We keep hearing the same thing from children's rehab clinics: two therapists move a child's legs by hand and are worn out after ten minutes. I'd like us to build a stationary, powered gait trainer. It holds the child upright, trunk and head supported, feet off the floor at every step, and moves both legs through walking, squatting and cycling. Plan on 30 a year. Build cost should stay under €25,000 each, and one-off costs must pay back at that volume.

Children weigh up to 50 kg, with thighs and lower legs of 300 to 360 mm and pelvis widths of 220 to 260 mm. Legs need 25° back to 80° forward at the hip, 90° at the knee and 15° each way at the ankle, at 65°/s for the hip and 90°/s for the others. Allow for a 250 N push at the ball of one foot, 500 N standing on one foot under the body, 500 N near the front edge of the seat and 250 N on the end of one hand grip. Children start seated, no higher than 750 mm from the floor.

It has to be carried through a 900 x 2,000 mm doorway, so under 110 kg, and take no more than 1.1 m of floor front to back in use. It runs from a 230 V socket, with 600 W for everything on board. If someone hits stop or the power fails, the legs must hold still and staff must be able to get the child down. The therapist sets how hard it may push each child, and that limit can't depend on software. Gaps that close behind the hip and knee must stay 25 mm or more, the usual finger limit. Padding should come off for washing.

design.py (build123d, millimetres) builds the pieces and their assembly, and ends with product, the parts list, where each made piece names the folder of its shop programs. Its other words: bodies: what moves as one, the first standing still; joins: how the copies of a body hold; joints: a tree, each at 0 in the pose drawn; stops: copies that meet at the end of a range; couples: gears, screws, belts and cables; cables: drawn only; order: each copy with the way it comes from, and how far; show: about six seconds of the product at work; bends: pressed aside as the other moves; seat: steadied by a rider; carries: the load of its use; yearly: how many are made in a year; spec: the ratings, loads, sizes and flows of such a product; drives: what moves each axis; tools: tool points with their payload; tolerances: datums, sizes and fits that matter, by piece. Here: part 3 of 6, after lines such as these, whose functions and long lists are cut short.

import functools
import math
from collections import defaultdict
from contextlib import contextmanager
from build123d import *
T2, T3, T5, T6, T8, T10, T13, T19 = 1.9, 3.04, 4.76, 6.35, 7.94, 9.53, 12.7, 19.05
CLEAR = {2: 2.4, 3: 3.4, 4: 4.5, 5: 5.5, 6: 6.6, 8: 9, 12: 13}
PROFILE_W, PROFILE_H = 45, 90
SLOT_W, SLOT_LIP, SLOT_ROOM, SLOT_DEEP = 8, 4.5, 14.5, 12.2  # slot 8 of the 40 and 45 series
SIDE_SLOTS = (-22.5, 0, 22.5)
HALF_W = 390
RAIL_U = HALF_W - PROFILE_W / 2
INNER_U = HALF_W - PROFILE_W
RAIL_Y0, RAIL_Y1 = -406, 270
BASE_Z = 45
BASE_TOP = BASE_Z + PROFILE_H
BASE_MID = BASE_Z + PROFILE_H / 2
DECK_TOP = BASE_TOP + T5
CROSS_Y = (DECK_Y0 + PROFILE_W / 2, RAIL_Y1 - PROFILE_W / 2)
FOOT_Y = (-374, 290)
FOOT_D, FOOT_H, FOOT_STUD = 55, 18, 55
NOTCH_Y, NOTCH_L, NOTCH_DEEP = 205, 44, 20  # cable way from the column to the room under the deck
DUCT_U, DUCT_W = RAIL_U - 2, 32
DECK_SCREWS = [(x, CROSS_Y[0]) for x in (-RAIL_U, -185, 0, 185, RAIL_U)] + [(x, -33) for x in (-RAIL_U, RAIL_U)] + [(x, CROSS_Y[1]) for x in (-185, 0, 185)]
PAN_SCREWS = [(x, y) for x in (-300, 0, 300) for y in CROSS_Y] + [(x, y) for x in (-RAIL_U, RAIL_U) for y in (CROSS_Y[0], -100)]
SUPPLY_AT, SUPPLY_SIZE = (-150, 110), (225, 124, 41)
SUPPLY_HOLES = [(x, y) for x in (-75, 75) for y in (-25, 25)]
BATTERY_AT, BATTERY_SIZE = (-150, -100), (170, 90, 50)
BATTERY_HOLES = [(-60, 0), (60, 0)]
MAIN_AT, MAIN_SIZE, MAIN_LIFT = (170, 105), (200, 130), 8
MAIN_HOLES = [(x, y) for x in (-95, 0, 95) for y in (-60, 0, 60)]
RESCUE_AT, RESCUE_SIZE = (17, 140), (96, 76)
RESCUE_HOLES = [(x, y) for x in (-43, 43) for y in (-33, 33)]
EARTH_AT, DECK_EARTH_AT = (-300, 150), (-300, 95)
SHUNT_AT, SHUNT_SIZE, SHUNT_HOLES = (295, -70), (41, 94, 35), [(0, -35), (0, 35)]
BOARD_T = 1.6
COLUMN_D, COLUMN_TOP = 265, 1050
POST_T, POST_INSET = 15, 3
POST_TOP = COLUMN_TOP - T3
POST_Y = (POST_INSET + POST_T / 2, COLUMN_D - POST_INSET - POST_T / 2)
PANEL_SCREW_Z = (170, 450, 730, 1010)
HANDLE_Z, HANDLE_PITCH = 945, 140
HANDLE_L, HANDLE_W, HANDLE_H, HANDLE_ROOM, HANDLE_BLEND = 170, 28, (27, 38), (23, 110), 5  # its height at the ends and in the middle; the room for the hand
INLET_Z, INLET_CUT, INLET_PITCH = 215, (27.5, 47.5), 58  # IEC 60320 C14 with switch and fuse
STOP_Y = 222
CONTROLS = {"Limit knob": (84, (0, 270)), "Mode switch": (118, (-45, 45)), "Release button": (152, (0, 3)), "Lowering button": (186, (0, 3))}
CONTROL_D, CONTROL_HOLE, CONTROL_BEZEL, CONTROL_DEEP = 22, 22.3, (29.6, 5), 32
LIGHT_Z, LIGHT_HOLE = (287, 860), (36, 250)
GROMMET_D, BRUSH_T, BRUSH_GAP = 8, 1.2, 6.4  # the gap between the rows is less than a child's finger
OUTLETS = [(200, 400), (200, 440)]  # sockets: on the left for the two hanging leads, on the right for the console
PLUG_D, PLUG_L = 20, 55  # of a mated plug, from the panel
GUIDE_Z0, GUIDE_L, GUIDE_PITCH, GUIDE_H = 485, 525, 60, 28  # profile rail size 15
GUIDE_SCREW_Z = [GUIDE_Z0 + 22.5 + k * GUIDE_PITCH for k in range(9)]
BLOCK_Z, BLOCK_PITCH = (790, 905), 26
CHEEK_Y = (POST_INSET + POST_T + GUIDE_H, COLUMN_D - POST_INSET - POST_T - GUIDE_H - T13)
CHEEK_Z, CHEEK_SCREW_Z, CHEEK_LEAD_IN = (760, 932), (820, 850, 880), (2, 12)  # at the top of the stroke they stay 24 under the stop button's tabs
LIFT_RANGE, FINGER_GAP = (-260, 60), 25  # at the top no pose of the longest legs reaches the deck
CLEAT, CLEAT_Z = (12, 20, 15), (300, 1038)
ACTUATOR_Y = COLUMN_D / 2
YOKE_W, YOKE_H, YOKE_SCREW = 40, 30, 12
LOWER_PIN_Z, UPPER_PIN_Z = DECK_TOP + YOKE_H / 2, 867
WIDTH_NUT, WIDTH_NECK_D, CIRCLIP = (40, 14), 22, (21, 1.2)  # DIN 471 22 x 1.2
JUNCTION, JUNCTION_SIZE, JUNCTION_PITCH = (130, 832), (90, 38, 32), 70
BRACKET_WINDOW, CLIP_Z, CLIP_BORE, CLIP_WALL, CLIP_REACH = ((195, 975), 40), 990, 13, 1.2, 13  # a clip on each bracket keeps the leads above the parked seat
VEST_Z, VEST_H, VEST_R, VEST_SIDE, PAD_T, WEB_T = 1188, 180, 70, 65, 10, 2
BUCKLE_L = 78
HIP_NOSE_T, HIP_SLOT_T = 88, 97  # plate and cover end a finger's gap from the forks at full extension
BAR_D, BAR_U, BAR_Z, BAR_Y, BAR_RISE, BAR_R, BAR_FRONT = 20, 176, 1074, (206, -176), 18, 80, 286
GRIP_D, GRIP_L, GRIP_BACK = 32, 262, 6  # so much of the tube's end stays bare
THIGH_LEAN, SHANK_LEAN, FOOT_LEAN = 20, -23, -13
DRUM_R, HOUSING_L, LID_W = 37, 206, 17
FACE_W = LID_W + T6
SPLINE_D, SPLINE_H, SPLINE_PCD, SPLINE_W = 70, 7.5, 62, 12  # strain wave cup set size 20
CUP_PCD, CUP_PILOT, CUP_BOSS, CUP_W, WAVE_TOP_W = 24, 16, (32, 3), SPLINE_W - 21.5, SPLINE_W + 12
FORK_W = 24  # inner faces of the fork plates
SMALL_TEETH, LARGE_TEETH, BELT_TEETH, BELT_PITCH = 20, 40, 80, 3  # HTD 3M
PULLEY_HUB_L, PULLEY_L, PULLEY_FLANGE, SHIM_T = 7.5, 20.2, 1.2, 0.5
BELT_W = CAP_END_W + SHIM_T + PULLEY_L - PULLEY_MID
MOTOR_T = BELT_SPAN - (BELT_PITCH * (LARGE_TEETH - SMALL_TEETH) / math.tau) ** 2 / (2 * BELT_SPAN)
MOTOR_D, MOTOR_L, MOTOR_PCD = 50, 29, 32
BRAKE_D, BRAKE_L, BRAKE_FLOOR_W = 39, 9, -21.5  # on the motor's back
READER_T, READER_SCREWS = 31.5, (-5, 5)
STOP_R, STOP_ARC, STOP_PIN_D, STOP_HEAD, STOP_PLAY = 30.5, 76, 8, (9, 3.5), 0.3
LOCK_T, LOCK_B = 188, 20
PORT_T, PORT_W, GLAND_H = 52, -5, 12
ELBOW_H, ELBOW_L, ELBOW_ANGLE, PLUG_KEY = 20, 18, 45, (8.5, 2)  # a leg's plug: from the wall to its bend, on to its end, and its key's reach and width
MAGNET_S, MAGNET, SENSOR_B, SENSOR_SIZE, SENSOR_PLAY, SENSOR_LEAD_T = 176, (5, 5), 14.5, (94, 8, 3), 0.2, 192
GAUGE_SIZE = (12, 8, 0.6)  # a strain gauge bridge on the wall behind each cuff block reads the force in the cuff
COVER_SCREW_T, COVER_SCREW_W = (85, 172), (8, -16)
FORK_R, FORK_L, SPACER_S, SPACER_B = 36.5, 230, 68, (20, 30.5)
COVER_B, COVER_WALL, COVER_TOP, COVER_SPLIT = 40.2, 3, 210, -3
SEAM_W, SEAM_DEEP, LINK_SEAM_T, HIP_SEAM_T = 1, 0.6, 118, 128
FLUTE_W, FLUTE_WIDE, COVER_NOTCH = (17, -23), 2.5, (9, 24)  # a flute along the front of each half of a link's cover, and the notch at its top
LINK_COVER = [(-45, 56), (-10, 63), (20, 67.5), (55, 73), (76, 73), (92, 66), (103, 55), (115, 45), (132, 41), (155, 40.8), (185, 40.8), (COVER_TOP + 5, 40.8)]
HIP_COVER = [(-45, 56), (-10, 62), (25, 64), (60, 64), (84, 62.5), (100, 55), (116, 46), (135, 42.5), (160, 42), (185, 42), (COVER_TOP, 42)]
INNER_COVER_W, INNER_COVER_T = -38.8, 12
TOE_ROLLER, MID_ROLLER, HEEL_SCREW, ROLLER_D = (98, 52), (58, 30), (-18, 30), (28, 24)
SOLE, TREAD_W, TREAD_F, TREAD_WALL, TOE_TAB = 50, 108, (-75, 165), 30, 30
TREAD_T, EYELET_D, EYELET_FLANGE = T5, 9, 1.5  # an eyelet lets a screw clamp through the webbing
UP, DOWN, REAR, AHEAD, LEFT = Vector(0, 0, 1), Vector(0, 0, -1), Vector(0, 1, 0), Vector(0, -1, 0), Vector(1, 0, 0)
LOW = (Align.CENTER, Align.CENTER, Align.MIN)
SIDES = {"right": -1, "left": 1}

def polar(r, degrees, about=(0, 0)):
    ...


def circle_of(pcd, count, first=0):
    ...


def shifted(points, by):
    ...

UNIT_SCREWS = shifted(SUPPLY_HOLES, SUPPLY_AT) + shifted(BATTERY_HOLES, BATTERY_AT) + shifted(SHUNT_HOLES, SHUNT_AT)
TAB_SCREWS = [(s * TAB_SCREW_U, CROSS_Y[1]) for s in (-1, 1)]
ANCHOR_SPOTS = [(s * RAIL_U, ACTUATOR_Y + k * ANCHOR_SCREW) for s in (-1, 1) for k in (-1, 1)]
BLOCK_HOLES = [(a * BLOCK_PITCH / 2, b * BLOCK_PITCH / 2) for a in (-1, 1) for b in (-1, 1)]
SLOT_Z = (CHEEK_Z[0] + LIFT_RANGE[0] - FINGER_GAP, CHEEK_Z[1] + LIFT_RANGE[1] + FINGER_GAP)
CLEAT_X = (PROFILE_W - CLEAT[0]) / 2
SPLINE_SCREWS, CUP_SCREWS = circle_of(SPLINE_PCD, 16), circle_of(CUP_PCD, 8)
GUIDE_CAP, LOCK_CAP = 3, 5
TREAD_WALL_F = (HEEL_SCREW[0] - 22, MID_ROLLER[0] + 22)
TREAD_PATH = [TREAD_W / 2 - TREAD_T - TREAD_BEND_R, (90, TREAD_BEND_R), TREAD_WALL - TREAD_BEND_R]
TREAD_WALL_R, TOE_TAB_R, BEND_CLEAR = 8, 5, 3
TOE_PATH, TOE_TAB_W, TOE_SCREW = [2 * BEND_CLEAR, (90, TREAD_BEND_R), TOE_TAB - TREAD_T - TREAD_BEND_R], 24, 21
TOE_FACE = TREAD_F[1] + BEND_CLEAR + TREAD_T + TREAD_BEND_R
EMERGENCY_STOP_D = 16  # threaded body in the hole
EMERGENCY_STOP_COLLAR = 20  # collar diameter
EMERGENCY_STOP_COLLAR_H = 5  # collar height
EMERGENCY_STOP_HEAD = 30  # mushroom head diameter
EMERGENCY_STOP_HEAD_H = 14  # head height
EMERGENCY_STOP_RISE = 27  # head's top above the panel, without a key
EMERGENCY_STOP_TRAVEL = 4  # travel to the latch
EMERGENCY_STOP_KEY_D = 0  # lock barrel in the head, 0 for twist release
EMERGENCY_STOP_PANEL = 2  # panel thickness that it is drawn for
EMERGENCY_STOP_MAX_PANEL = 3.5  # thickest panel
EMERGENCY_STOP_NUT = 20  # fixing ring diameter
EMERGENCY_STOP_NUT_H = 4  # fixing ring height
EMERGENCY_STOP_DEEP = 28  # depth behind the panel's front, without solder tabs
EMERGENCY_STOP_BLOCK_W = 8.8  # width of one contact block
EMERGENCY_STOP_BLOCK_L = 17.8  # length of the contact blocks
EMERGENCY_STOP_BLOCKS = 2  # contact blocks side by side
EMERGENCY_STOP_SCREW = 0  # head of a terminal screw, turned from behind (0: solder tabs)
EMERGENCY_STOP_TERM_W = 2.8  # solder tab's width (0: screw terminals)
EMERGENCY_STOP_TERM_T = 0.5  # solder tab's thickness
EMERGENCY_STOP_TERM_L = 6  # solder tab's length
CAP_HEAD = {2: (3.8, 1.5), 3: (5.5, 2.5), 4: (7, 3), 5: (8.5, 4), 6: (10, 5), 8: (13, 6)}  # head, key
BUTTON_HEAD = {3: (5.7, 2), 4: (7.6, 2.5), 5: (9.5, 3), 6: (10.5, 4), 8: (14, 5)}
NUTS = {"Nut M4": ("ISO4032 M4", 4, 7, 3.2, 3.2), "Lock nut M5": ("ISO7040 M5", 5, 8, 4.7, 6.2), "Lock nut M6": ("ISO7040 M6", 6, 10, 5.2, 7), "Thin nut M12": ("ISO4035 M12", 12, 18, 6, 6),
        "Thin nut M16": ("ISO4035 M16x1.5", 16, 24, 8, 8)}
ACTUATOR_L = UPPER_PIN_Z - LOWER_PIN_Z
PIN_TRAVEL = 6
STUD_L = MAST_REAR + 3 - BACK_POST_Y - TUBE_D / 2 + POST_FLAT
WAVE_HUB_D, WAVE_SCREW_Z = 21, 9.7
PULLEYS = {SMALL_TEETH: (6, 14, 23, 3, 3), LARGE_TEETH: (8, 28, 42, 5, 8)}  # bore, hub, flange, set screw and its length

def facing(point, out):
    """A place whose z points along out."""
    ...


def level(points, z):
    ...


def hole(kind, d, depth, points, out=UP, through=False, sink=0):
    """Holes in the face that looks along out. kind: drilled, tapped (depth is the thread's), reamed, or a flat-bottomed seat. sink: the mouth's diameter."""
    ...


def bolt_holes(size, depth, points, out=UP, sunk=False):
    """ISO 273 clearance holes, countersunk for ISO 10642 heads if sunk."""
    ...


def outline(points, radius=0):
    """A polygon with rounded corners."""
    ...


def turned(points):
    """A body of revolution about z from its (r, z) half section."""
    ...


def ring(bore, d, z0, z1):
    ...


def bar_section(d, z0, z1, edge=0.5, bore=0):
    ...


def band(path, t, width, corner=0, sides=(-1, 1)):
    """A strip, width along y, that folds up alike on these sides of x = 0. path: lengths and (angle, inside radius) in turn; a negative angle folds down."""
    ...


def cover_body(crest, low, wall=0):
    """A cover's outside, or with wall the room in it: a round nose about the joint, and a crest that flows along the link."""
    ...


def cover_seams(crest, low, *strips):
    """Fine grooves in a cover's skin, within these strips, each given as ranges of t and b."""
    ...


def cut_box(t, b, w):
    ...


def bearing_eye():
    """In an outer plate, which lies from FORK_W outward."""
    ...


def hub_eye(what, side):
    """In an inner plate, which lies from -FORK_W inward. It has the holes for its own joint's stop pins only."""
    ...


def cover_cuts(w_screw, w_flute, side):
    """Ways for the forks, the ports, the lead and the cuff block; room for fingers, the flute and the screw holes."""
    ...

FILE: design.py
def outer_cover(side):
    with BuildPart() as cover:
        add(cover_body(LINK_COVER, COVER_SPLIT + 0.2))
        add(cover_body(LINK_COVER, COVER_SPLIT - 2, COVER_WALL), mode=Mode.SUBTRACT)
        cover_seams(LINK_COVER, COVER_SPLIT, ((LINK_SEAM_T, LINK_SEAM_T + SEAM_W), (-60, 60)))
        cover_cuts(COVER_SCREW_W[0], FLUTE_W[0], side)
        with Locations((LOCK_T, -side * LOCK_B, 40)):
            Cylinder(8, 12, mode=Mode.SUBTRACT)
    return cover.part


def make_left_outer_cover():
    return outer_cover(1)


def make_right_outer_cover():
    return outer_cover(-1)


def inner_cover(side):
    with BuildPart() as cover:
        for wall, mode in ((0, Mode.ADD), (COVER_WALL, Mode.SUBTRACT)):
            with BuildSketch(Plane.YZ.offset(INNER_COVER_T - wall)) as section:
                Polygon(*[(s * (COVER_B - wall), w) for s in (1, -1) for w in (INNER_COVER_W + wall, COVER_SPLIT - 0.2 + wall)[::s]], align=None)
                fillet(section.vertices().group_by(Axis.Y)[0], 7 - wall)
            extrude(amount=COVER_TOP - INNER_COVER_T, mode=mode)
        cover_cuts(COVER_SCREW_W[1], FLUTE_W[1], side)
    return cover.part


def make_left_inner_cover():
    return inner_cover(1)


def make_right_inner_cover():
    return inner_cover(-1)


def make_hip_cover():
    clear = FACE_W + T10 + 0.4
    with BuildPart() as cover:
        add(cover_body(HIP_COVER, -FACE_W))
        add(cover_body(HIP_COVER, -FACE_W - 2, COVER_WALL), mode=Mode.SUBTRACT)
        cover_seams(HIP_COVER, -FACE_W, ((HIP_SEAM_T, HIP_SEAM_T + SEAM_W), (-60, 60)), ((-20, HIP_SEAM_T + SEAM_W / 2), (-SEAM_W / 2, SEAM_W / 2)))
        cut_box((-60, 76), (-60, 60), (-40, clear))
        cut_box((0, HIP_SLOT_T), (-60, 60), (FACE_W, clear))
        cut_box((HIP_SEAM_T, 230), (-60, 60), (-40, clear))
        for s in (-1, 1):
            bolt_holes(3, 2 * COVER_WALL, [(COVER_SCREW_T[0], s * COVER_B, w) for w in COVER_SCREW_W], REAR * s)
    return cover.part


def on_foot(spot, side):
    return -spot[1], side * spot[0]


def foot_outline(side, w):
    toe = ROLLER_D[0] / 2 + 2
    p = lambda f, d: on_foot((f, d), side)
    with BuildSketch(Plane.XY.offset(w), mode=Mode.PRIVATE) as plan:
        with BuildLine():
            ThreePointArc(p(-FORK_R, 0), p(0, -FORK_R), p(*polar(FORK_R, -20)))
            ThreePointArc(p(*polar(FORK_R, -20)), p(62, 16), p(*polar(toe, -70, TOE_ROLLER)))
            ThreePointArc(p(*polar(toe, -70, TOE_ROLLER)), p(*polar(toe, 0, TOE_ROLLER)), p(*polar(toe, 90, TOE_ROLLER)))
            Line(p(*polar(toe, 90, TOE_ROLLER)), p(toe - FORK_R, TOE_ROLLER[1] + toe))
            ThreePointArc(p(toe - FORK_R, TOE_ROLLER[1] + toe), p(*polar(toe, 135, (toe - FORK_R, TOE_ROLLER[1]))), p(-FORK_R, TOE_ROLLER[1]))
            Line(p(-FORK_R, TOE_ROLLER[1]), p(-FORK_R, 0))
        make_face()
    return plan.sketch


def outer_foot_plate(side):
    with BuildPart() as plate:
        extrude(foot_outline(side, FORK_W), T8, dir=UP)
        bearing_eye()
        bolt_holes(6, T8, [(*on_foot(p, side), FORK_W + T8) for p in (TOE_ROLLER, MID_ROLLER)], sunk=True)
    return plate.part


def inner_foot_plate(side):
    with BuildPart() as plate:
        extrude(foot_outline(side, -FORK_W - T8), T8, dir=UP)
        hub_eye("ankle", side)
        bolt_holes(6, T8, [(*on_foot(TOE_ROLLER, side), -FORK_W - T8)], DOWN, True)
        bolt_holes(6, T8, [(*on_foot(MID_ROLLER, side), -FORK_W - T8)], DOWN)
        hole("tapped", 6, T8, [(*on_foot(HEEL_SCREW, side), -FORK_W - T8)], DOWN, True)
    return plate.part


def make_left_outer_foot_plate():
    return outer_foot_plate(1)


def make_right_outer_foot_plate():
    return outer_foot_plate(-1)


def make_left_inner_foot_plate():
    return inner_foot_plate(1)


def make_right_inner_foot_plate():
    return inner_foot_plate(-1)


def tread_plan():
    """The flat part: y forward."""
    half = TREAD_PATH[0] - BEND_CLEAR
    return outline([(s * x, f) for s in (1, -1) for x, f in [(half - 18, TREAD_F[0]), (half, TREAD_F[0] + 20), (half, TREAD_F[1] - 30), (TOE_TAB_W / 2 + 8, TREAD_F[1])][::s]], 8)

def make_tread():
    """z up from the underside, y forward; a wall on each side, and a tab at the toe."""
    with BuildPart() as tread:
        extrude(tread_plan(), TREAD_T)
        with Locations((0, sum(TREAD_WALL_F) / 2)):
            add(band(TREAD_PATH, TREAD_T, TREAD_WALL_F[1] - TREAD_WALL_F[0], TREAD_WALL_R))
        with Locations(Pos(0, TREAD_F[1] - BEND_CLEAR) * Rot(0, 0, 90)):
            add(band(TOE_PATH, TREAD_T, TOE_TAB_W, TOE_TAB_R, (1,)))
        for s in (-1, 1):
            bolt_holes(6, TREAD_T, [(s * TREAD_W / 2, f, TREAD_T + SOLE - d) for f, d in (HEEL_SCREW, MID_ROLLER)], LEFT * s)
        hole("tapped", 4, TREAD_T, [(0, TOE_FACE, TOE_SCREW)], REAR, True)
    return tread.part


# ---------------------------------------------------------------- bought parts
def hexagon(af, z0, z1, mode=Mode.ADD):
    corners = [(*polar(af / math.sqrt(3), 60 * k), z0) for k in range(6)]
    add(Solid.extrude(Face(Wire.make_polygon(corners)), (0, 0, z1 - z0)), mode=mode)


def make_screw(name):
    kind, size = name.rsplit(" M", 1)
    d, length = map(int, size.split("x"))
    r, tip = d / 2, [(0, -length), (0.4 * d, -length), (d / 2, 0.1 * d - length)]
    if kind == "Cap screw":
        (head, key), top = CAP_HEAD[d], d
        rest = [(r, 0), (head / 2, 0), (head / 2, 0.9 * d), (head / 2 - 0.1 * d, d)]
    elif kind == "Button screw":
        (head, key), top = BUTTON_HEAD[d], 0.55 * d
        rest = [(r, 0), (head / 2, 0), (head / 2, 0.1 * d), (0.4 * head, 0.36 * d), (0.62 * key, top)]
    elif kind == "Sunk screw":
        key, top, rest = BUTTON_HEAD[d][1], 0, [(r, -0.62 * d), (1.12 * d, 0)]
    else:
        key, top, rest = d / 2, 0, [(r, 0)]
    with BuildPart() as screw:
        add(turned(tip + rest + [(0, top)]))
        hexagon(key, top - 0.4 * d, top, Mode.SUBTRACT)
    return screw.part


def make_nut(name):
    _, d, af, body, high = NUTS[name]
    with BuildPart() as nut:
        hexagon(af, 0, body)
        if high > body:
            add(turned([(0, body), (0.47 * af, body), (0.4 * af, high), (0, high)]))
        Hole(d / 2)
    return nut.part


def make_round(*sections):
    with BuildPart() as part:
        for section in sections:
            add(turned(section))
    return part.part


def make_ring(bore, d, length):
    with BuildPart() as part:
        add(ring(bore, d, 0, length))
    return part.part


def make_dowel(d, length):
    return make_round(bar_section(d, 0, length, 0.08 * d))


def make_stop_pin():
    """The head seats on z = 0."""
    r, (head, high) = STOP_PIN_D / 2, STOP_HEAD
    return make_round([(0, -7.5), (r - 0.5, -7.5), (r, -7), (r, 0), (head / 2, 0), (head / 2, high - 0.3), (head / 2 - 0.3, high), (0, high)])


def make_circlip():
    inner, lug, wide, gap = CIRCLIP[0] / 2, 4.2, 4, 3.6
    with BuildPart() as clip:
        with BuildSketch():
            with Locations((0, 0.6)):
                Circle(inner + 2.2)
            with Locations((0, -0.6 * inner)):
                Rectangle(gap + 2 * wide, inner + lug, align=(Align.CENTER, Align.MAX))
            Circle(inner + lug, mode=Mode.INTERSECT)
            Circle(inner, mode=Mode.SUBTRACT)
            Rectangle(gap, inner + 2 * lug, align=(Align.CENTER, Align.MAX), mode=Mode.SUBTRACT)
            with Locations(*[(k * (gap + wide) / 2, -inner - 1.6) for k in (-1, 1)]):
                Circle(1, mode=Mode.SUBTRACT)
        extrude(amount=CIRCLIP[1])
    return clip.part


def make_slot_nut(d):
    with BuildPart() as nut:
        with BuildSketch(Plane.YZ.offset(-8)):
            Polygon(*[(s * y, z) for s in (1, -1) for y, z in [(4, -6.4), (6.75, -4), (6.75, 0), (3.9, 0), (3.9, 1.2)][::s]], align=None)
        extrude(amount=22)
        Hole(d / 2)
    return nut.part


def make_slot_strip(length):
    half, wall, barb = SLOT_W / 2, 0.6, 0.35
    leg = [(half, 0), (half, -SLOT_LIP), (half + barb, -SLOT_LIP), (half - 0.2, -SLOT_LIP - 1.2), (half - wall, -SLOT_LIP - 1.2), (half - wall, -0.8)]
    with BuildPart() as cover:
        extrude(outline(leg + [(-x, y) for x, y in leg[::-1]]), length)
    return cover.part


def make_end_cap():
    with BuildPart() as cap:
        with BuildSketch():
            RectangleRounded(PROFILE_W, PROFILE_H, 2)
        extrude(amount=-4)
        with BuildSketch():
            with GridLocations(30, 75, 2, 2):
                RectangleRounded(10, 10, 1)
        extrude(amount=10)
    return cap.part


def make_levelling_foot():
    with BuildPart() as foot:
        add(turned([(0, 0), (FOOT_D / 2, 0), (FOOT_D / 2, 6), (FOOT_D / 2 - 4, 9), (12, 13), (0, 13)]))
        hexagon(17, 13, FOOT_H)
        add(turned(bar_section(12, FOOT_H - 1, FOOT_H + FOOT_STUD, 1)))
    return foot.part


def tapped_box(size, holes, d, depth):
    Box(*size, align=LOW)
    with Locations(*holes):
        Cylinder(d / 2, depth, align=LOW, mode=Mode.SUBTRACT)


def make_power_supply():
    with BuildPart() as supply:
        tapped_box(SUPPLY_SIZE, SUPPLY_HOLES, 4, 6)
        cut_box((-SUPPLY_SIZE[0] / 2, 17 - SUPPLY_SIZE[0] / 2), (-60, 60), (22, 50))  # the step with the terminals
        with Locations((55, 0, SUPPLY_SIZE[2])):
            Cylinder(29, 4, mode=Mode.SUBTRACT)
    return supply.part


def make_battery():
    with BuildPart() as battery:
        tapped_box(BATTERY_SIZE, BATTERY_HOLES, 4, 7)
    return battery.part


def make_shunt_regulator():
    with BuildPart() as regulator:
        tapped_box(SHUNT_SIZE, SHUNT_HOLES, 4, 7)
    return regulator.part


def make_duct_grommet():
    """The plate's top is z = 0."""
    with BuildPart() as grommet:
        for more, z0, z1 in ((1, 0, 1.2), (-0.05, -T5, 0), (0.4, -T5 - 1.2, -T5)):
            with BuildSketch(Plane.XY.offset(z0)):
                RectangleRounded(DUCT_W + 2 * more, NOTCH_L + 2 * min(more, 1 if z0 == 0 else -0.05), 4 + max(more, 0))
                RectangleRounded(DUCT_W - 2, NOTCH_L - 2, 3, mode=Mode.SUBTRACT)
            extrude(amount=z1 - z0)
    return grommet.part


def make_guide_rail():
    with BuildPart() as rail:
        with Locations((0, 0, GUIDE_Z0)):
            Box(15, 15, GUIDE_L, align=(Align.CENTER, Align.MIN, Align.MIN))
        for s in (-1, 1):
            cut_box((s * 5.5, s * 8), (4.5, 9), (0, COLUMN_TOP))
        with Locations(*[facing((0, 15, z), REAR) for z in GUIDE_SCREW_Z]):
            CounterBoreHole(2.25, 3.75, 5.3)
    return rail.part


def make_guide_carriage():
    with BuildPart() as block:
        with Locations((0, 4.3, 0)):
            Box(34, GUIDE_H - 4.3, 61.4, align=(Align.CENTER, Align.MIN, Align.CENTER))
        cut_box((-7.55, 7.55), (8.95, 15.05), (-40, 40))
        cut_box((-5.55, 5.55), (0, 9), (-40, 40))
        cut_box((-7.55, 7.55), (0, 4.55), (-40, 40))
        with Locations(*[facing((x, GUIDE_H, z), REAR) for x, z in BLOCK_HOLES]):
            Cylinder(2, 12, mode=Mode.SUBTRACT)
    return block.part


def cross_eye(z):
    with Locations(facing((0, 0, z), LEFT)):
        Cylinder(4.03, 30, mode=Mode.SUBTRACT)


def make_actuator_body():
    top = ACTUATOR_L + LIFT_RANGE[0] - 24
    with BuildPart() as body:
        add(turned(bar_section(20, -11, 20, 1)))
        with BuildSketch(Plane.XY.offset(18)):
            with Locations((0, -19)):
                SlotOverall(80, 40, rotation=90)
        extrude(amount=32)
        add(ring(0, 33, 50, top))
        with Locations((0, -39)):
            add(turned(bar_section(38, 49, 125, 2)))
        add(ring(0, 20.1, 52, top), mode=Mode.SUBTRACT)
        cross_eye(0)
    return body.part


def make_actuator_rod():
    with BuildPart() as rod:
        add(turned(bar_section(20, 52 - LIFT_RANGE[0], ACTUATOR_L + 11, 1)))
        cross_eye(ACTUATOR_L)
    return rod.part


def make_bow_handle():
    (low, high), end = HANDLE_H, HANDLE_L / 2
    with BuildPart() as handle:
        with BuildSketch(Plane.YZ) as side:
            with BuildLine():
                Polyline((-low, -end), (0, -end), (0, end), (-low, end))
                ThreePointArc((-low, end), (-high, 0), (-low, -end))
            make_face()
            fillet(side.vertices().group_by(Axis.X)[0], 2 * HANDLE_BLEND)
            RectangleRounded(2 * HANDLE_ROOM[0], HANDLE_ROOM[1], 2 * HANDLE_BLEND, mode=Mode.SUBTRACT)
        extrude(amount=HANDLE_W / 2, both=True)
        fillet([e for flank in handle.faces().filter_by(Axis.X) for e in flank.edges() if e.center().Y < -1], HANDLE_BLEND)
        with Locations(*[facing((0, -40, k * HANDLE_PITCH / 2), AHEAD) for k in (-1, 1)]):
            CounterBoreHole(3.3, 5.5, 32)
    return handle.part


def make_emergency_stop_body():
    with BuildPart() as body:
        Cylinder(EMERGENCY_STOP_COLLAR / 2, EMERGENCY_STOP_COLLAR_H, align=(Align.CENTER, Align.CENTER, Align.MIN))
        fillet(body.edges().group_by(Axis.Z)[-1], 1.2)
        Cylinder(EMERGENCY_STOP_D / 2, EMERGENCY_STOP_MAX_PANEL + EMERGENCY_STOP_NUT_H + 2, rotation=(180, 0, 0), align=(Align.CENTER, Align.CENTER, Align.MIN))
        with Locations((0, 0, EMERGENCY_STOP_COLLAR_H)):
            Cylinder(0.41 * EMERGENCY_STOP_D + 0.15, 2 * EMERGENCY_STOP_TRAVEL + 2, mode=Mode.SUBTRACT)  # the head's stem slides here
    return body.part


def make_emergency_stop_head():
    with BuildPart() as head:
        with Locations((0, 0, EMERGENCY_STOP_RISE - EMERGENCY_STOP_HEAD_H / 2)):
            Cylinder(EMERGENCY_STOP_HEAD / 2, EMERGENCY_STOP_HEAD_H)
        fillet(head.edges().group_by(Axis.Z)[-1], 0.5 * EMERGENCY_STOP_HEAD_H)
        fillet(head.edges().group_by(Axis.Z)[0], 1.5)
        with Locations((0, 0, EMERGENCY_STOP_COLLAR_H - 0.8)):
            Cylinder(0.41 * EMERGENCY_STOP_D, EMERGENCY_STOP_RISE - EMERGENCY_STOP_COLLAR_H - 2, align=(Align.CENTER, Align.CENTER, Align.MIN))
        if EMERGENCY_STOP_KEY_D:
            with Locations((0, 0, EMERGENCY_STOP_RISE - 1)):
                Cylinder(EMERGENCY_STOP_KEY_D / 2, 5, align=(Align.CENTER, Align.CENTER, Align.MIN))
            with Locations((0, 0, EMERGENCY_STOP_RISE + 4)):
                Box(2, 0.55 * EMERGENCY_STOP_KEY_D, 6, mode=Mode.SUBTRACT)  # keyway
        else:
            with BuildSketch(Plane.XY.offset(EMERGENCY_STOP_RISE)):  # arrows that show the way to turn
                for a in (0, 120, 240):
                    SlotArc(CenterArc((0, 0), 0.19 * EMERGENCY_STOP_HEAD, a, 60), 0.035 * EMERGENCY_STOP_HEAD)
                    with Locations(Location((0.19 * EMERGENCY_STOP_HEAD * math.cos(math.radians(a)), 0.19 * EMERGENCY_STOP_HEAD * math.sin(math.radians(a)), 0), (0, 0, a + 30))):
                        RegularPolygon(0.07 * EMERGENCY_STOP_HEAD, 3)
            extrude(amount=-0.7, mode=Mode.SUBTRACT)
    return head.part


def make_emergency_stop_nut():
    with BuildPart() as nut:
        with Locations((0, 0, -EMERGENCY_STOP_PANEL - EMERGENCY_STOP_NUT_H / 2)):
            Cylinder(EMERGENCY_STOP_NUT / 2, EMERGENCY_STOP_NUT_H)
            with PolarLocations(EMERGENCY_STOP_NUT / 2, 12):
                Cylinder(0.05 * EMERGENCY_STOP_NUT, EMERGENCY_STOP_NUT_H, mode=Mode.SUBTRACT)
            Cylinder(EMERGENCY_STOP_D / 2, EMERGENCY_STOP_NUT_H, mode=Mode.SUBTRACT)
    return nut.part


def make_emergency_stop_contacts():
    top = -EMERGENCY_STOP_MAX_PANEL - EMERGENCY_STOP_NUT_H - 2
    with BuildPart() as contacts:
        with Locations((0, 0, top - 3)):
            Box(EMERGENCY_STOP_COLLAR, EMERGENCY_STOP_COLLAR, 6)  # coupling on the body's end
        fillet(contacts.edges().filter_by(Axis.Z), 2)
        with Locations((0, 0, (top - 6 - EMERGENCY_STOP_DEEP) / 2)):
            with GridLocations(EMERGENCY_STOP_BLOCK_W, 0, EMERGENCY_STOP_BLOCKS, 1):
                Box(EMERGENCY_STOP_BLOCK_W - 0.3, EMERGENCY_STOP_BLOCK_L, EMERGENCY_STOP_DEEP + top - 6)
        if EMERGENCY_STOP_SCREW:
            with GridLocations(EMERGENCY_STOP_BLOCK_W, EMERGENCY_STOP_BLOCK_L, EMERGENCY_STOP_BLOCKS, 2):
                with Locations((0, 0, 8 - EMERGENCY_STOP_DEEP)):
                    Box(4.5, 12, 4.5, mode=Mode.SUBTRACT)  # the wire goes in at the block's end
            with GridLocations(EMERGENCY_STOP_BLOCK_W, EMERGENCY_STOP_BLOCK_L - 10, EMERGENCY_STOP_BLOCKS, 2):
                with Locations((0, 0, -EMERGENCY_STOP_DEEP)):
                    Cylinder(EMERGENCY_STOP_SCREW / 2 + 0.5, 6, mode=Mode.SUBTRACT)
                with Locations((0, 0, 2.2 - EMERGENCY_STOP_DEEP)):
                    Cylinder(EMERGENCY_STOP_SCREW / 2, 2.4)  # terminal screw, sunk
                with Locations((0, 0, 1 - EMERGENCY_STOP_DEEP)):
                    Box(EMERGENCY_STOP_SCREW, 1, 1.6, mode=Mode.SUBTRACT)
        else:
            with Locations((0, 0, -EMERGENCY_STOP_DEEP - EMERGENCY_STOP_TERM_L / 2)):
                with GridLocations(EMERGENCY_STOP_BLOCK_W, EMERGENCY_STOP_BLOCK_L - 1.6 * EMERGENCY_STOP_TERM_W, EMERGENCY_STOP_BLOCKS, 2):
                    Box(EMERGENCY_STOP_TERM_W, EMERGENCY_STOP_TERM_T, EMERGENCY_STOP_TERM_L)
    return contacts.part


def make_control_body(ticks=0, sweep=0):
    """The panel's face is z = 0; its scale has ticks over the angle sweep."""
    (bezel, high), r = CONTROL_BEZEL, CONTROL_D / 2
    with BuildPart() as body:
        add(turned([(0, -CONTROL_DEEP), (r - 1, -CONTROL_DEEP), (r - 1, -14), (r, -13), (r, 0), (bezel / 2, 0), (bezel / 2, high - 1), (bezel / 2 - 1, high), (8.1, high), (8.1, -6), (0, -6)]))
        for k in range(ticks):
            with Locations(Rot(0, 0, sweep * (k / (ticks - 1) - 0.5)) * Pos(r + 1.5, 0, high)):
                Box(2, 0.8, 0.6, mode=Mode.SUBTRACT)
    return body.part


def make_button_head():
    return make_round(bar_section(16, -2, CONTROL_BEZEL[1], 1))


def make_turning_head():
    top = CONTROL_BEZEL[1] + 0.1
    with BuildPart() as head:
        add(turned([(0, -5.9), (8, -5.9), (8, top), (11, top), (11, top + 2), (10, top + 3), (0, top + 3)]))
        with BuildSketch(Plane.XY.offset(top + 3)):
            SlotOverall(19, 6)
        extrude(amount=10)
    return head.part


def make_mains_inlet():
    with BuildPart() as inlet:
        with BuildSketch():
            RectangleRounded(32, INLET_PITCH + 9, 4)
            with GridLocations(0, INLET_PITCH, 1, 2):
                Circle(1.7, mode=Mode.SUBTRACT)
        extrude(amount=3)
        with BuildSketch():
            RectangleRounded(*INLET_CUT, 2.5)
        extrude(amount=-26)
        with Locations((0, 14, 3)):
            Box(19, 13, 4, align=LOW)  # rocker
        cut_box((-12, 12), (-21.5, -5.5), (-14, 3))
    return inlet.part


def make_mains_plug():
    with BuildPart() as plug:
        with Locations((0, -13.5, -14)):
            Box(24, 16, 18, align=LOW)
        with Locations((0, -13.5, 4)):
            Box(26, 17, 22, align=LOW)
        with Locations((0, -13.5)):
            add(turned([(0, 26), (7, 26), (5, 38), (0, 38)]))
    return plug.part


def make_earth_lug():
    with BuildPart() as lug:
        with BuildSketch():
            Circle(4)
            Rectangle(10, 4, align=(Align.MIN, Align.CENTER))
            Circle(2.15, mode=Mode.SUBTRACT)
        extrude(amount=0.8)
        with Locations(facing((8, 0, 2.3), LEFT)):
            Cylinder(2.2, 9, align=LOW)
    return lug.part


def make_light_strip():
    length = LIGHT_Z[1] - LIGHT_Z[0]
    with BuildPart() as light:
        Box(3, 10, length, align=(Align.MIN, Align.CENTER, Align.MIN))
        with Locations(*[(3, 0, (k + 0.5) * length / 34) for k in range(34)]):
            Box(3.2, 5, 5)
    return light.part


def make_slot_brush():  # its two rows of bristles are drawn as a sheet, with a window where the cheek parts them
    with BuildPart() as brush:
        with BuildSketch():
            with Locations((0, sum(SLOT_Z) / 2)):
                Rectangle(T13 + 16, SLOT_Z[1] - SLOT_Z[0] + 8)
                Rectangle(BRUSH_GAP, SLOT_Z[1] - SLOT_Z[0], mode=Mode.SUBTRACT)
            with Locations((0, sum(CHEEK_Z) / 2)):
                Rectangle(T13 + 0.2, CHEEK_Z[1] - CHEEK_Z[0] + 0.2, mode=Mode.SUBTRACT)
        extrude(amount=BRUSH_T)
    return brush.part


def make_junction_box():
    with BuildPart() as box:
        with BuildSketch():
            RectangleRounded(*JUNCTION_SIZE[:2], 4)
        extrude(amount=JUNCTION_SIZE[2])
        with Locations(*[(k * JUNCTION_PITCH / 2, 0, JUNCTION_SIZE[2]) for k in (-1, 1)]):
            CounterBoreHole(2.25, 4, JUNCTION_SIZE[2] - 4)
    return box.part


def make_port_socket(length=9):
    """The panel's face is z = 0."""
    with BuildPart() as socket:
        add(turned([(0, -length), (8, -length), (8, 0), (9.5, 0), (9.5, 3), (7.5, 3), (7, 8), (0, 8)]))
    return socket.part


def plug_key(play=0):
    return Pos(PLUG_KEY[0] / 2, 0, 3) * Box(PLUG_KEY[0] + 2 * play, PLUG_KEY[1] + 2 * play, 5, align=LOW, mode=Mode.PRIVATE)


def make_leg_socket():
    with BuildPart() as socket:
        add(make_port_socket(6))
        add(plug_key())
    return socket.part


def make_lead_plug():
    """On its socket; the panel's face is z = 0."""
    r = PLUG_D / 2
    return make_round([(7.6, 3), (r, 3), (r, 17), (r - 1, 18), (r - 1, PLUG_L - 14), (r - 0.5, PLUG_L - 13), (r - 0.5, PLUG_L - 4), (6.5, PLUG_L), (0, PLUG_L), (0, 8), (7.1, 8)])


def make_leg_plug():
    """On its socket; the wall's face is z = 0, and the lead leaves toward x."""
    r = PLUG_D / 2
    with BuildPart() as plug:
        add(turned([(7.6, 3), (r, 3), (r, 12), (r - 2, 13), (r - 2, ELBOW_H), (0, ELBOW_H), (0, 8), (7.1, 8)]))
        with Locations((0, 0, ELBOW_H)):
            Sphere(r - 1.5, rotation=(0, 0, 180))
        with Locations(Pos(0, 0, ELBOW_H) * Rot(0, ELBOW_ANGLE, 0)):
            Cone(7.5, 6, ELBOW_L, align=LOW)
        add(plug_key(0.05), mode=Mode.SUBTRACT)
    return plug.part


def make_lead_clip():
    """It lies on z = 0, with its screw at the origin and the leads along y."""
    r = CLIP_BORE / 2 + CLIP_WALL
    with BuildPart() as clip:
        with BuildSketch(Plane.XZ):
            with Locations((-CLIP_REACH, 0)):
                Rectangle(CLIP_REACH + 5, 2 * CLIP_WALL, align=(Align.MIN, Align.MIN))
            with Locations((-CLIP_REACH, r)):
                Circle(r)
                Circle(CLIP_BORE / 2, mode=Mode.SUBTRACT)
        extrude(amount=5, both=True)
        Cylinder(CLEAR[4] / 2, 4 * CLIP_WALL, mode=Mode.SUBTRACT)
    return clip.part


def make_length_sensor():
    with BuildPart() as sensor:
        with BuildSketch():
            SlotOverall(*SENSOR_SIZE[:2])
        extrude(amount=-SENSOR_SIZE[2])
    return sensor.part


def make_cuff_gauge():
    with BuildPart() as gauge:
        Box(*GAUGE_SIZE, align=LOW)
    return gauge.part


def make_cable_gland():
    """The wall's face is z = 0."""
    with BuildPart() as gland:
        add(turned([(0, -6), (8, -6), (8, 0), (8.5, 0), (8.5, GLAND_H - 2), (6.5, GLAND_H), (0, GLAND_H)]))
        hexagon(18, 0, 3)
        hexagon(18, 4.5, GLAND_H - 3)
        Hole(4.5)
    return gland.part


def make_grommet():
    r = GROMMET_D / 2 - 0.05
    return make_round([(r - 0.7, -T2 - 1.5), (r - 0.2, -T2 - 1.5), (r + 0.45, -T2), (r, -T2), (r, 0), (r + 1.2, 0), (r + 1.2, 0.8), (r - 0.7, 0.8)])


def make_port_plug():
    with BuildPart() as plug:
        add(turned([(0, -7), (8, -7), (8, 0), (9.5, 0), (9.5, 2.5), (0, 2.5)]))
        hexagon(6, -2, 2.5, Mode.SUBTRACT)
    return plug.part


def make_panel_nut(d=16):
    with BuildPart() as nut:
        hexagon(d + 3, 0, 4)
        Hole(d / 2)
    return nut.part


def plunger_body(d, pin, thread):
    with BuildPart() as body:
        add(ring(0, d, -thread, 0))
        hexagon(d + 3, 0, 4)
        Hole(pin / 2 + 0.03)
    return body.part


def plunger_pin(pin, reach, knob):
    return make_round([(0, -reach), (pin / 2 - 0.5, -reach), (pin / 2, 0.5 - reach), (pin / 2, 4), (0.3 * knob, 4), (0.3 * knob, 8), (knob / 2, 10), (knob / 2, 13), (0.35 * knob, 15), (0, 15)])


def make_length_plunger_body():
    return plunger_body(8, 5, LOCK_CAP)


def make_length_plunger_pin():
    return plunger_pin(5, LOCK_CAP + PIN_TRAVEL - 0.4, 14)


def make_seat_plunger_body():
    return plunger_body(12, 8, 12)


def make_seat_plunger_pin():
    return plunger_pin(8, T13 + PIN_TRAVEL - 0.2, 25)


def star(d, z0, z1):
    with BuildSketch(Plane.XY.offset(z0), mode=Mode.PRIVATE) as plan:
        Circle(d / 2)
        with PolarLocations(0.6 * d, 7):
            Circle(0.17 * d, mode=Mode.SUBTRACT)
    extrude(plan.sketch, z1 - z0)


def make_star_knob(length):
    with BuildPart() as knob:
        add(turned([(0, -length), (3.2, -length), (4, 0.8 - length), (4, 0), (7, 0), (7, 13), (0, 13)]))
        star(40, 13, 26)
    return knob.part


def make_handwheel():
    return make_round([(0, -STUD_L), (3.2, -STUD_L), (4, 0.8 - STUD_L), (4, 0), (36, 0), (41, 2), (43, 7), (41, 12), (36, 14), (31, 12), (29, 8), (12, 8), (10, 16), (0, 16)])


def make_thumb_screw(d, length, head, neck):
    return make_round([(0, -length), (0.4 * d, -length), (d / 2, 0.1 * d - length), (d / 2, 0), (d, 0), (d, 2), (0.6 * d, 3), (0.6 * d, neck), (head / 2 - 2, neck), (head / 2, neck + 2), (head / 2, neck + 6), (head / 2 - 3, neck + 9), (0, neck + 9)])


def make_strap_knob():
    return make_round([(3, 0), (6, 0), (6, 2), (4.5, 3), (4.5, 12), (7, 12), (9, 14), (9, 18), (6, 21), (0, 21), (0, 15), (3, 15)])


def make_strap_eyelet():
    """The webbing's face is z = 0."""
    return make_round([(3.2, -WEB_T), (EYELET_D / 2, -WEB_T), (EYELET_D / 2, 0), (8, 0), (8, EYELET_FLANGE), (3.2, EYELET_FLANGE)])


def make_clamping_lever(length):
    with BuildPart() as lever:
        add(turned([(0, -length), (3, -length), (3, 0), (5, 0), (5, 4), (7, 4), (7, 22), (0, 22)]))
        with BuildSketch(Plane.XZ):
            add(outline([(0, 12), (63, 26), (63, 32), (0, 22)], 2))
        extrude(amount=5, both=True)
    return lever.part


def make_buckle(web):
    length = BUCKLE_L * web / 50
    with BuildPart() as buckle:
        with BuildSketch():
            RectangleRounded(length, web + 7, 3)
            with GridLocations(length - 14, 0, 2, 1):
                Rectangle(4, web, mode=Mode.SUBTRACT)
            with GridLocations(0, web + 12, 1, 2):
                Circle(web / 5, mode=Mode.SUBTRACT)
        extrude(amount=10)
        with Locations((0, 0, 5)):
            Box(length - 22, web + 3, 6.4, mode=Mode.SUBTRACT)
    return buckle.part


def make_grip():
    bore = 0.97 * BAR_D  # stretched onto the bar
    return make_round([(bore / 2, 0), (GRIP_D / 2 - 3, 0), (GRIP_D / 2, 3), (GRIP_D / 2, GRIP_L - 3), (GRIP_D / 2 - 3, GRIP_L), (bore / 2, GRIP_L)])


def make_tube_plug(d, wall):
    r = d / 2 - wall + 0.048
    return make_round([(0, -12), (r - 0.5, -12), (r, -11), (r, 0), (d / 2, 0), (d / 2, 3), (d / 2 - 4, 6), (0, 6)])


def make_circular_spline():
    with BuildPart() as spline:
        add(turned(bar_section(SPLINE_D, 0, SPLINE_H, 0.5, 50.9)))
        with Locations(*SPLINE_SCREWS):
            Hole(1.75)
    return spline.part


def make_flexspline():
    low, boss, top = CUP_W - SPLINE_W, CUP_BOSS[0] / 2, CUP_W - SPLINE_W + CUP_BOSS[1]
    with BuildPart() as cup:
        add(turned([(CUP_PILOT / 2, low), (boss, low), (boss, low + 0.3), (22.8, low + 0.3), (24.9, low + 2.4), (24.9, -0.6), (25.2, 0), (25.2, SPLINE_H), (24.3, SPLINE_H), (24.3, low + 2.7),
                    (22.5, low + 0.9), (boss, low + 0.9), (boss, top), (CUP_PILOT / 2, top)]))
        with Locations(*level(CUP_SCREWS, low)):
            Cylinder(CLEAR[5] / 2, 10, mode=Mode.SUBTRACT)
    return cup.part


def make_wave_generator():
    high, hub, top = SPLINE_H - 0.3, WAVE_HUB_D / 2, WAVE_TOP_W - SPLINE_W
    with BuildPart() as plug:
        add(turned([(4, 0), (24.1, 0), (24.1, high), (22.2, high), (22.2, high / 2), (19.4, high / 2), (19.4, high), (hub, high), (hub, top), (4, top)]))
        with Locations(*[facing((0, 0, WAVE_SCREW_Z), way) for way in (LEFT, REAR)]):
            Cylinder(1.5, hub + 1, align=LOW, mode=Mode.SUBTRACT)
    return plug.part


def make_motor_stator():
    """The flange is z = 0."""
    with BuildPart() as motor:
        add(turned([(0, -MOTOR_L), (MOTOR_D / 2 - 1, -MOTOR_L), (MOTOR_D / 2, 1 - MOTOR_L), (MOTOR_D / 2, 0), (8, 0), (8, 2), (3.05, 2), (3.05, -7), (16, -7), (16, 3 - MOTOR_L), (0, 3 - MOTOR_L)]))
        with Locations(*circle_of(MOTOR_PCD, 3, 60)):
            Cylinder(1.5, 13, mode=Mode.SUBTRACT)
    return motor.part


def make_motor_brake():
    return make_round(bar_section(BRAKE_D, -MOTOR_L - BRAKE_L, -MOTOR_L, 0.5))


def make_motor_rotor():
    end = BELT_W + 13.5 - LID_W
    return make_round([(0, 3.1 - MOTOR_L), (15.6, 3.1 - MOTOR_L), (15.6, -7.1), (3, -7.1), (3, end - 0.4), (2.6, end), (0, end)])


def pitch_r(teeth):
    return BELT_PITCH * teeth / math.tau


def make_pulley(teeth):
    bore, hub, flange, screw, _ = PULLEYS[teeth]
    with BuildPart() as pulley:
        with BuildSketch(Plane.XY.offset(PULLEY_HUB_L)):
            Circle(pitch_r(teeth) - 0.38)
            with PolarLocations(pitch_r(teeth) - 0.75, teeth):
                Circle(0.92, mode=Mode.SUBTRACT)
        extrude(amount=PULLEY_L - PULLEY_HUB_L)
        Cylinder(hub / 2, PULLEY_HUB_L, align=LOW)
        with Locations((0, 0, PULLEY_HUB_L), (0, 0, PULLEY_L - PULLEY_FLANGE)):
            Cylinder(flange / 2, PULLEY_FLANGE, align=LOW)
        Hole(bore / 2)
        with Locations(*[facing((0, 0, PULLEY_HUB_L / 2), way) for way in (LEFT, REAR)]):
            Cylinder(screw / 2, hub, align=LOW, mode=Mode.SUBTRACT)
    return pulley.part


def make_timing_belt():  # the teeth are left off
    lean = math.degrees(math.asin((pitch_r(LARGE_TEETH) - pitch_r(SMALL_TEETH)) / MOTOR_T))
    with BuildPart() as belt:
        with BuildSketch():
            for more, mode in ((0.8, Mode.ADD), (-0.38, Mode.SUBTRACT)):
                large = [polar(pitch_r(LARGE_TEETH) + more, a) for a in (90 - lean, 180, 270 + lean)]
                small = [polar(pitch_r(SMALL_TEETH) + more, a, (MOTOR_T, 0)) for a in (lean - 90, 0, 90 - lean)]
                add(Face(Wire([Edge.make_three_point_arc(*large), Edge.make_line(large[2], small[0]), Edge.make_three_point_arc(*small), Edge.make_line(small[2], large[0])])), mode=mode)
        extrude(amount=4.5, both=True)
    return belt.part


def make_encoder_reader():
    with BuildPart() as reader:
        Box(11.6, 16, 5, align=LOW)
        with Locations(*[(0, b, 5) for b in READER_SCREWS]):
            CounterBoreHole(1.2, 2.1, 2.3)
    return reader.part


# ---------------------------------------------------------------- where each copy stands, and the order in which it is fitted
PLACES, BODIES, JOINS, STEPS = defaultdict(list), defaultdict(list, frame=[]), [], [[]]
JOINTS, COUPLES, DRIVES, STOPS, TOOLS, CABLES, BENDS = [], [], [], [], [], [], []


def xyz(v):
    return [round(c, 4) + 0.0 for c in Vector(v)]


def spot(place, *point):
    return xyz((place * Pos(*point)).position)


def along(place, direction=UP):
    return (place * Pos(direction)).position - place.position


def stand(piece, body, place):
    PLACES[piece].append(place)
    BODIES[body].append(name := f"{piece}-{len(PLACES[piece])}")
    return name


def step(names, way=None, travel=60, **more):
    STEPS[-1].append({"put": names, **({"from": xyz(way), "travel": travel} if way is not None else {}), **more})
    return names


def put(piece, body, place, way=None, travel=60, **more):
    return step([stand(piece, body, place)], way, travel, **more)[0]


def puts(piece, body, places, way, travel=60, **more):
    return step([stand(piece, body, place) for place in places], way, travel, **more)


def screws(piece, body, frame, points, out=UP, then=None, **more):
    """Screws whose heads bear at these points of a frame and look along out; then: the rest of their way out of a closed room."""
    travel = (int(piece.rpartition("x")[2]) if piece[-1].isdigit() else 20) + 8
    places, way = [frame * facing(p, out) for p in points], along(frame, out)
    if then:
        return puts(piece, body, places, None, path=[xyz(way * (travel + then[0])), xyz(then[1])])
    return puts(piece, body, places, way, travel, **more)


def set_screw(size, length, body, frame, centre, d, out):
    return screws(f"Set screw M{size}x{length}", body, frame, [Vector(centre) + out * (d / 2 + length)], out)[0]


def join(kind, first, *others):
    JOINS.extend([first, other, kind] for other in others)


def joint(name, kind, on, moves, at, axis, span=None, **more):
    JOINTS.append({"name": name, "type": kind, "on": on, "moves": moves, "at": xyz(at), "axis": xyz(axis), **({"range": list(span)} if span else {}), **more})


def cable(d, *points, finish="black rubber"):
    """points: (body, frame, point, direction)."""
    CABLES.append({"d": d, "finish": finish, "through": [[body, spot(frame, *p), xyz(along(frame, Vector(way).normalized()))] for body, frame, p, way in points]})


@contextmanager
def group(name, way=None, travel=60, **more):
    STEPS.append([])
    yield
    steps = STEPS.pop()
    STEPS[-1].append({"group": name, "steps": steps})
    step(["@" + name], way, travel, **more)


def frame_at(origin, x, z):
    return Plane(origin=origin, x_dir=x, z_dir=z).location


WORLD = Location()
AS_DRAWN = {"hip": THIGH_LEAN, "knee": THIGH_LEAN - SHANK_LEAN, "ankle": FOOT_LEAN - SHANK_LEAN}
SITTING = {"hip": 85 - AS_DRAWN["hip"], "knee": 88 - AS_DRAWN["knee"]}


def last(piece):
    return f"{piece}-{len(PLACES[piece])}"


def both(**values):
    return {f"{name} {what}": value for name in SIDES for what, value in values.items()}


def upright(u0, u1, side):
    """The place of a plate drawn in (y, z), which fills u0 to u1."""
    return frame_at((min(side * u0, side * u1), 0, 0), REAR, LEFT)


def slot_nuts(size, points, z, out, on_rails):
    """Slid in from the rear end of a rail, or from the left end of a cross member."""
    way = REAR if on_rails else LEFT
    for x, y in sorted(points, key=lambda p: p[on_rails]):
        put(f"Slot nut M{size}", "frame", frame_at((x, y, z - out.Z * SLOT_LIP), way, out), way, 700)


def earth_stud(screw, place, turns):
    """A screw through a plate whose face is z = 0, with a lock washer, a lug at each of these turns, and a nut."""
    out = along(place)
    screws(screw, "frame", place, [(0, 0, -T5)], DOWN)
    put("Earth lock washer", "frame", place, out, 20)
    for k, turn in enumerate(turns):
        put("Earth lug", "frame", place * Pos(0, 0, 0.5 + 0.8 * k) * Rot(0, 0, turn), out, 20)
    put("Nut M4", "frame", place * Pos(0, 0, 0.5 + 0.8 * len(turns)), out, 20)

def lay_base():
    pan_z = BASE_Z - T5
    put("Floor pan", "frame", Pos(0, 0, pan_z))
    for s in (-1, 1):
        with group(f"side rail {s + 1}", UP, 120):
            place = frame_at((s * RAIL_U, RAIL_Y0, BASE_MID), -LEFT, REAR)
            rail = put("Side rail", "frame", place)
            mine = lambda points: [p for p in points if p[0] == s * RAIL_U]
            join("snap", rail, put("Short slot strip", "frame", place * Pos(0, PROFILE_H / 2), UP, 10))
            for length, k in (("Long", -s), ("Short", s)):
                join("snap", rail, *puts(f"{length} slot strip", "frame", [place * Pos(k * PROFILE_W / 2, z) * Rot(0, 0, -90 * k) for z in SIDE_SLOTS], LEFT * -k, 10))
            slot_nuts(5, mine(DECK_SCREWS), BASE_TOP, UP, True)
            slot_nuts(6, mine(ANCHOR_SPOTS), BASE_TOP, UP, True)
            slot_nuts(6, mine(PAN_SCREWS), BASE_Z, DOWN, True)
            join("press", rail, put("End cap", "frame", place, AHEAD, 20))
    for y in CROSS_Y:
        with group(f"cross member {CROSS_Y.index(y)}", UP, 120):
            place = frame_at((-INNER_U, y, BASE_MID), REAR, LEFT)
            member = put("Cross member", "frame", place)
            mine = lambda points: [p for p in points if p[1] == y and abs(p[0]) < INNER_U]
            slot_nuts(5, mine(DECK_SCREWS + TAB_SCREWS), BASE_TOP, UP, False)
            slot_nuts(6, mine(PAN_SCREWS), BASE_Z, DOWN, False)
            if y < 0:
                join("snap", member, *puts("Cross slot strip", "frame", [place * Pos(-PROFILE_W / 2, z) * Rot(0, 0, 90) for z in SIDE_SLOTS], AHEAD, 10))
    screws("Button screw M6x16", "frame", WORLD, level(PAN_SCREWS, pan_z), DOWN)
    put("Power supply", "frame", Pos(*SUPPLY_AT, BASE_Z), UP, 100)
    put("Battery", "frame", Pos(*BATTERY_AT, BASE_Z), UP, 100)
    put("Shunt regulator", "frame", Pos(*SHUNT_AT, BASE_Z), UP, 100)
    screws("Button screw M4x10", "frame", WORLD, level(UNIT_SCREWS, pan_z), DOWN)
    earth_stud("Button screw M4x16", Pos(*EARTH_AT, BASE_Z), (90, 0, -90))
    spots = shifted(MAIN_HOLES, MAIN_AT) + shifted(RESCUE_HOLES, RESCUE_AT)
    puts("Board spacer", "frame", [Pos(*p, BASE_Z) for p in spots], UP)
    put("Main board", "frame", Pos(*MAIN_AT, BASE_Z + MAIN_LIFT), UP, 100)
    put("Rescue board", "frame", Pos(*RESCUE_AT, BASE_Z + MAIN_LIFT), UP, 100)
    screws("Cap screw M3x14", "frame", WORLD, level(spots, BASE_Z + MAIN_LIFT + BOARD_T))
    for s in (-1, 1):
        with group(f"column foot {s + 1}", UP, 60):
            foot = put("Column foot", "frame", Pos(0, 0, BASE_TOP + T5 * (s < 0)) * Rot(0, 90 - 90 * s, 0))
            join("snap", foot, put("Duct grommet", "frame", Pos(s * DUCT_U, NOTCH_Y, DECK_TOP), UP, 15))
    screws("Button screw M5x16", "frame", WORLD, level(TAB_SCREWS, DECK_TOP))


def lay_deck():
    with group("deck", path=[[0, 0, 16], [0, -600, 0]]):
        put("Deck", "frame", Pos(0, 0, BASE_TOP))
        earth_stud("Sunk screw M4x16", Pos(*DECK_EARTH_AT, BASE_TOP) * Rot(180, 0, 0), (90,))
    screws("Sunk screw M5x16", "frame", WORLD, level(DECK_SCREWS, DECK_TOP))


def lay_controls(x):
    for piece, (y, span) in CONTROLS.items():
        place, moved, pushed = Pos(x, y, COLUMN_TOP), piece.lower(), piece.endswith("button")
        body, head = step([stand(f"{piece} body", "frame", place), stand(f"{piece} head", moved, place * Rot(0, 0, 0 if pushed else sum(span) / 2))], UP)
        put("Control nut", "frame", facing((x, y, POST_TOP), DOWN), DOWN, 40)
        joint(moved, "slide" if pushed else "hinge", "frame", moved, place.position, DOWN, span, holds_by=[head, body])


def lay_column(name, s):
    x = s * RAIL_U
    posts = [Pos(x, POST_Y[0]), Pos(x, POST_Y[1]) * Rot(0, 0, 180)]
    foot = Pos(x, ACTUATOR_Y, LOWER_PIN_Z)
    anchor = put("Actuator anchor", "frame", foot, UP)
    screws("Sunk screw M6x45", "frame", WORLD, [(*p, DECK_TOP + YOKE_H) for p in ANCHOR_SPOTS if p[0] == x])
    body, rod = step([stand("Actuator body", "frame", foot), stand("Actuator rod", "lift", foot)], UP, 40)
    join("press", anchor, put("Dowel 8x40", "frame", foot * facing((-YOKE_W / 2, 0, 0), LEFT), LEFT, 50))
    head = Pos(x, ACTUATOR_Y, UPPER_PIN_Z)
    yoke = put("Lift yoke", "lift", head, UP, 40)
    join("press", yoke, put("Dowel 8x40", "lift", head * facing((-YOKE_W / 2, 0, 0), LEFT), LEFT, 50))
    cheeks = []
    for y, out in zip(CHEEK_Y, (AHEAD, REAR)):
        cheeks.append(put("Carriage cheek", "lift", frame_at((x, y + T13 * (s > 0), 0), LEFT * s, AHEAD * s), out, 20))
        screws("Button screw M6x25", "lift", WORLD, [(x + k * YOKE_SCREW, y + T13 * (out == REAR), UPPER_PIN_Z) for k in (-1, 1)], out)
    for end, place, out in zip(("front", "rear"), posts, (AHEAD, REAR)):
        with group(f"{name} {end} post", out, 60):
            put(f"{name.title()} {end} post", "frame", place)
            track = place * Pos(0, POST_T / 2)
            _, *blocks = step([stand("Guide rail", "frame", track), *[stand("Guide carriage", "lift", track * Pos(0, 0, z)) for z in BLOCK_Z]], -out, 40)
            covered = [z for z in GUIDE_SCREW_Z if any(abs(z - b) < 36 for b in BLOCK_Z)]
            screws("Cap screw M4x18", "frame", track, [(0, 9.7, z) for z in GUIDE_SCREW_Z if z not in covered], REAR)
            screws("Cap screw M4x18", "frame", track, [(0, 9.7, z) for z in covered], REAR, aside={b: [0, 0, -50] for b in blocks})
        screws("Cap screw M4x18", "lift", track, [(a, GUIDE_H + T13, z + b) for z in BLOCK_Z for a, b in BLOCK_HOLES], REAR)
    puts("Post lock washer", "frame", [Pos(x, y, BASE_Z - T5 - 0.8) for y in POST_Y], DOWN, 10)  # they bite through the anodising and earth the posts
    screws("Cap screw M8x120", "frame", WORLD, [(x, y, BASE_Z - T5 - 0.8) for y in POST_Y], DOWN)
    put("Bow handle", "frame", Pos(x, POST_INSET, HANDLE_Z), AHEAD)
    screws("Cap screw M6x16", "frame", WORLD, [(x, POST_INSET - 8, HANDLE_Z + k * HANDLE_PITCH / 2) for k in (-1, 1)], AHEAD)
    with group(f"{name} column cap", UP, 60):
        put("Control cap" if s > 0 else "Column cap", "frame", Pos(x, 0, POST_TOP))
        if s > 0:
            lay_controls(x)
        button = Pos(x, STOP_Y, COLUMN_TOP)
        step([stand("Stop button body", "frame", button), stand("Stop button head", f"{name} stop button", button)], UP)
        put("Stop button ring", "frame", button * Pos(0, 0, EMERGENCY_STOP_PANEL - T3), DOWN, 40)
        put("Stop button contacts", "frame", button, DOWN, 40)
        joint(f"{name} stop button", "slide", "frame", f"{name} stop button", button.position, DOWN, (0, 4), holds_by=[last("Stop button head"), last("Stop button body")])
    screws("Button screw M5x12", "frame", WORLD, [(x, y, COLUMN_TOP) for y in POST_Y])
    if s < 0:
        place = frame_at((x, COLUMN_D - POST_INSET, INLET_Z), -LEFT, REAR)
        inlet = put("Mains inlet", "frame", place, REAR)
        screws("Button screw M3x10", "frame", place, [(0, k * INLET_PITCH / 2, 3) for k in (-1, 1)])
        join("press", inlet, put("Mains plug", "frame", place, REAR, 30))  # plugged in
    with group(f"{name} inner panel", LEFT * -s, 30):
        panel = put("Inner panel", "frame", upright(INNER_U - T2, INNER_U, s))
        for p, pieces in zip(OUTLETS, (("Power socket", "Power plug"), ("Signal socket", "Signal plug")) if s > 0 else (("Console socket",), ("Port plug",))):
            step([stand(piece, "frame", facing((s * (INNER_U - T2), *p), LEFT * -s)) for piece in pieces], LEFT * -s, 20)
        for y, cheek in zip(CHEEK_Y, cheeks):
            brush = put("Slot brush", "frame", upright(INNER_U, INNER_U + BRUSH_T, s) * Pos(y + T13 / 2, 0), LEFT * s, 10)
            join("glue", panel, brush)
            BENDS.append([brush, cheek])
        puts("Panel nut", "frame", [facing((s * INNER_U, *p), LEFT * s) for p in OUTLETS], LEFT * s, 20)
        join("snap", panel, put("Grommet", "frame", facing((s * (INNER_U - T2), *LIGHT_HOLE), LEFT * -s), LEFT * -s, 10))
    screws("Button screw M4x10", "frame", WORLD, [(s * (INNER_U - T2), y, z) for y in POST_Y for z in PANEL_SCREW_Z], LEFT * -s)
    join("glue", panel, put("Light strip", "frame", Pos(s * (INNER_U - T2), 1.5, LIGHT_Z[0]) * Rot(0, 0, 90 + 90 * s), LEFT * -s, 20))
    cleats = [place * Pos(k * s * CLEAT_X, POST_T / 2, z) for place, k in zip(posts, (1, -1)) for z in CLEAT_Z]
    with group(f"{name} outer panel", LEFT * s, 20):  # its face shows no screws: it comes off with the cleats that are bonded to it
        join("glue", put("Outer panel", "frame", upright(HALF_W, HALF_W + T2, s)), *puts("Panel cleat", "frame", cleats, LEFT * -s, 20))
    for place in cleats:
        screws("Button screw M4x25", "frame", place, [(0, -POST_T, 0)], AHEAD)
    rear = Pos(x, FOOT_Y[1], 0)
    with group(f"{name} rear foot", DOWN, 50):
        put("Levelling foot", "frame", rear)
        put("Thin nut M12", "frame", rear * Pos(0, 0, BASE_Z - T5 - 6), UP, 50)
    put("Thin nut M12", "frame", rear * Pos(0, 0, BASE_Z), UP, 35)
    with group(f"{name} front foot", DOWN, 50):
        put("Levelling foot", "frame", Pos(x, FOOT_Y[0], 0))
        put("Thin nut M12", "frame", Pos(x, FOOT_Y[0], BASE_Z - 6), UP, 50)
    return body, rod
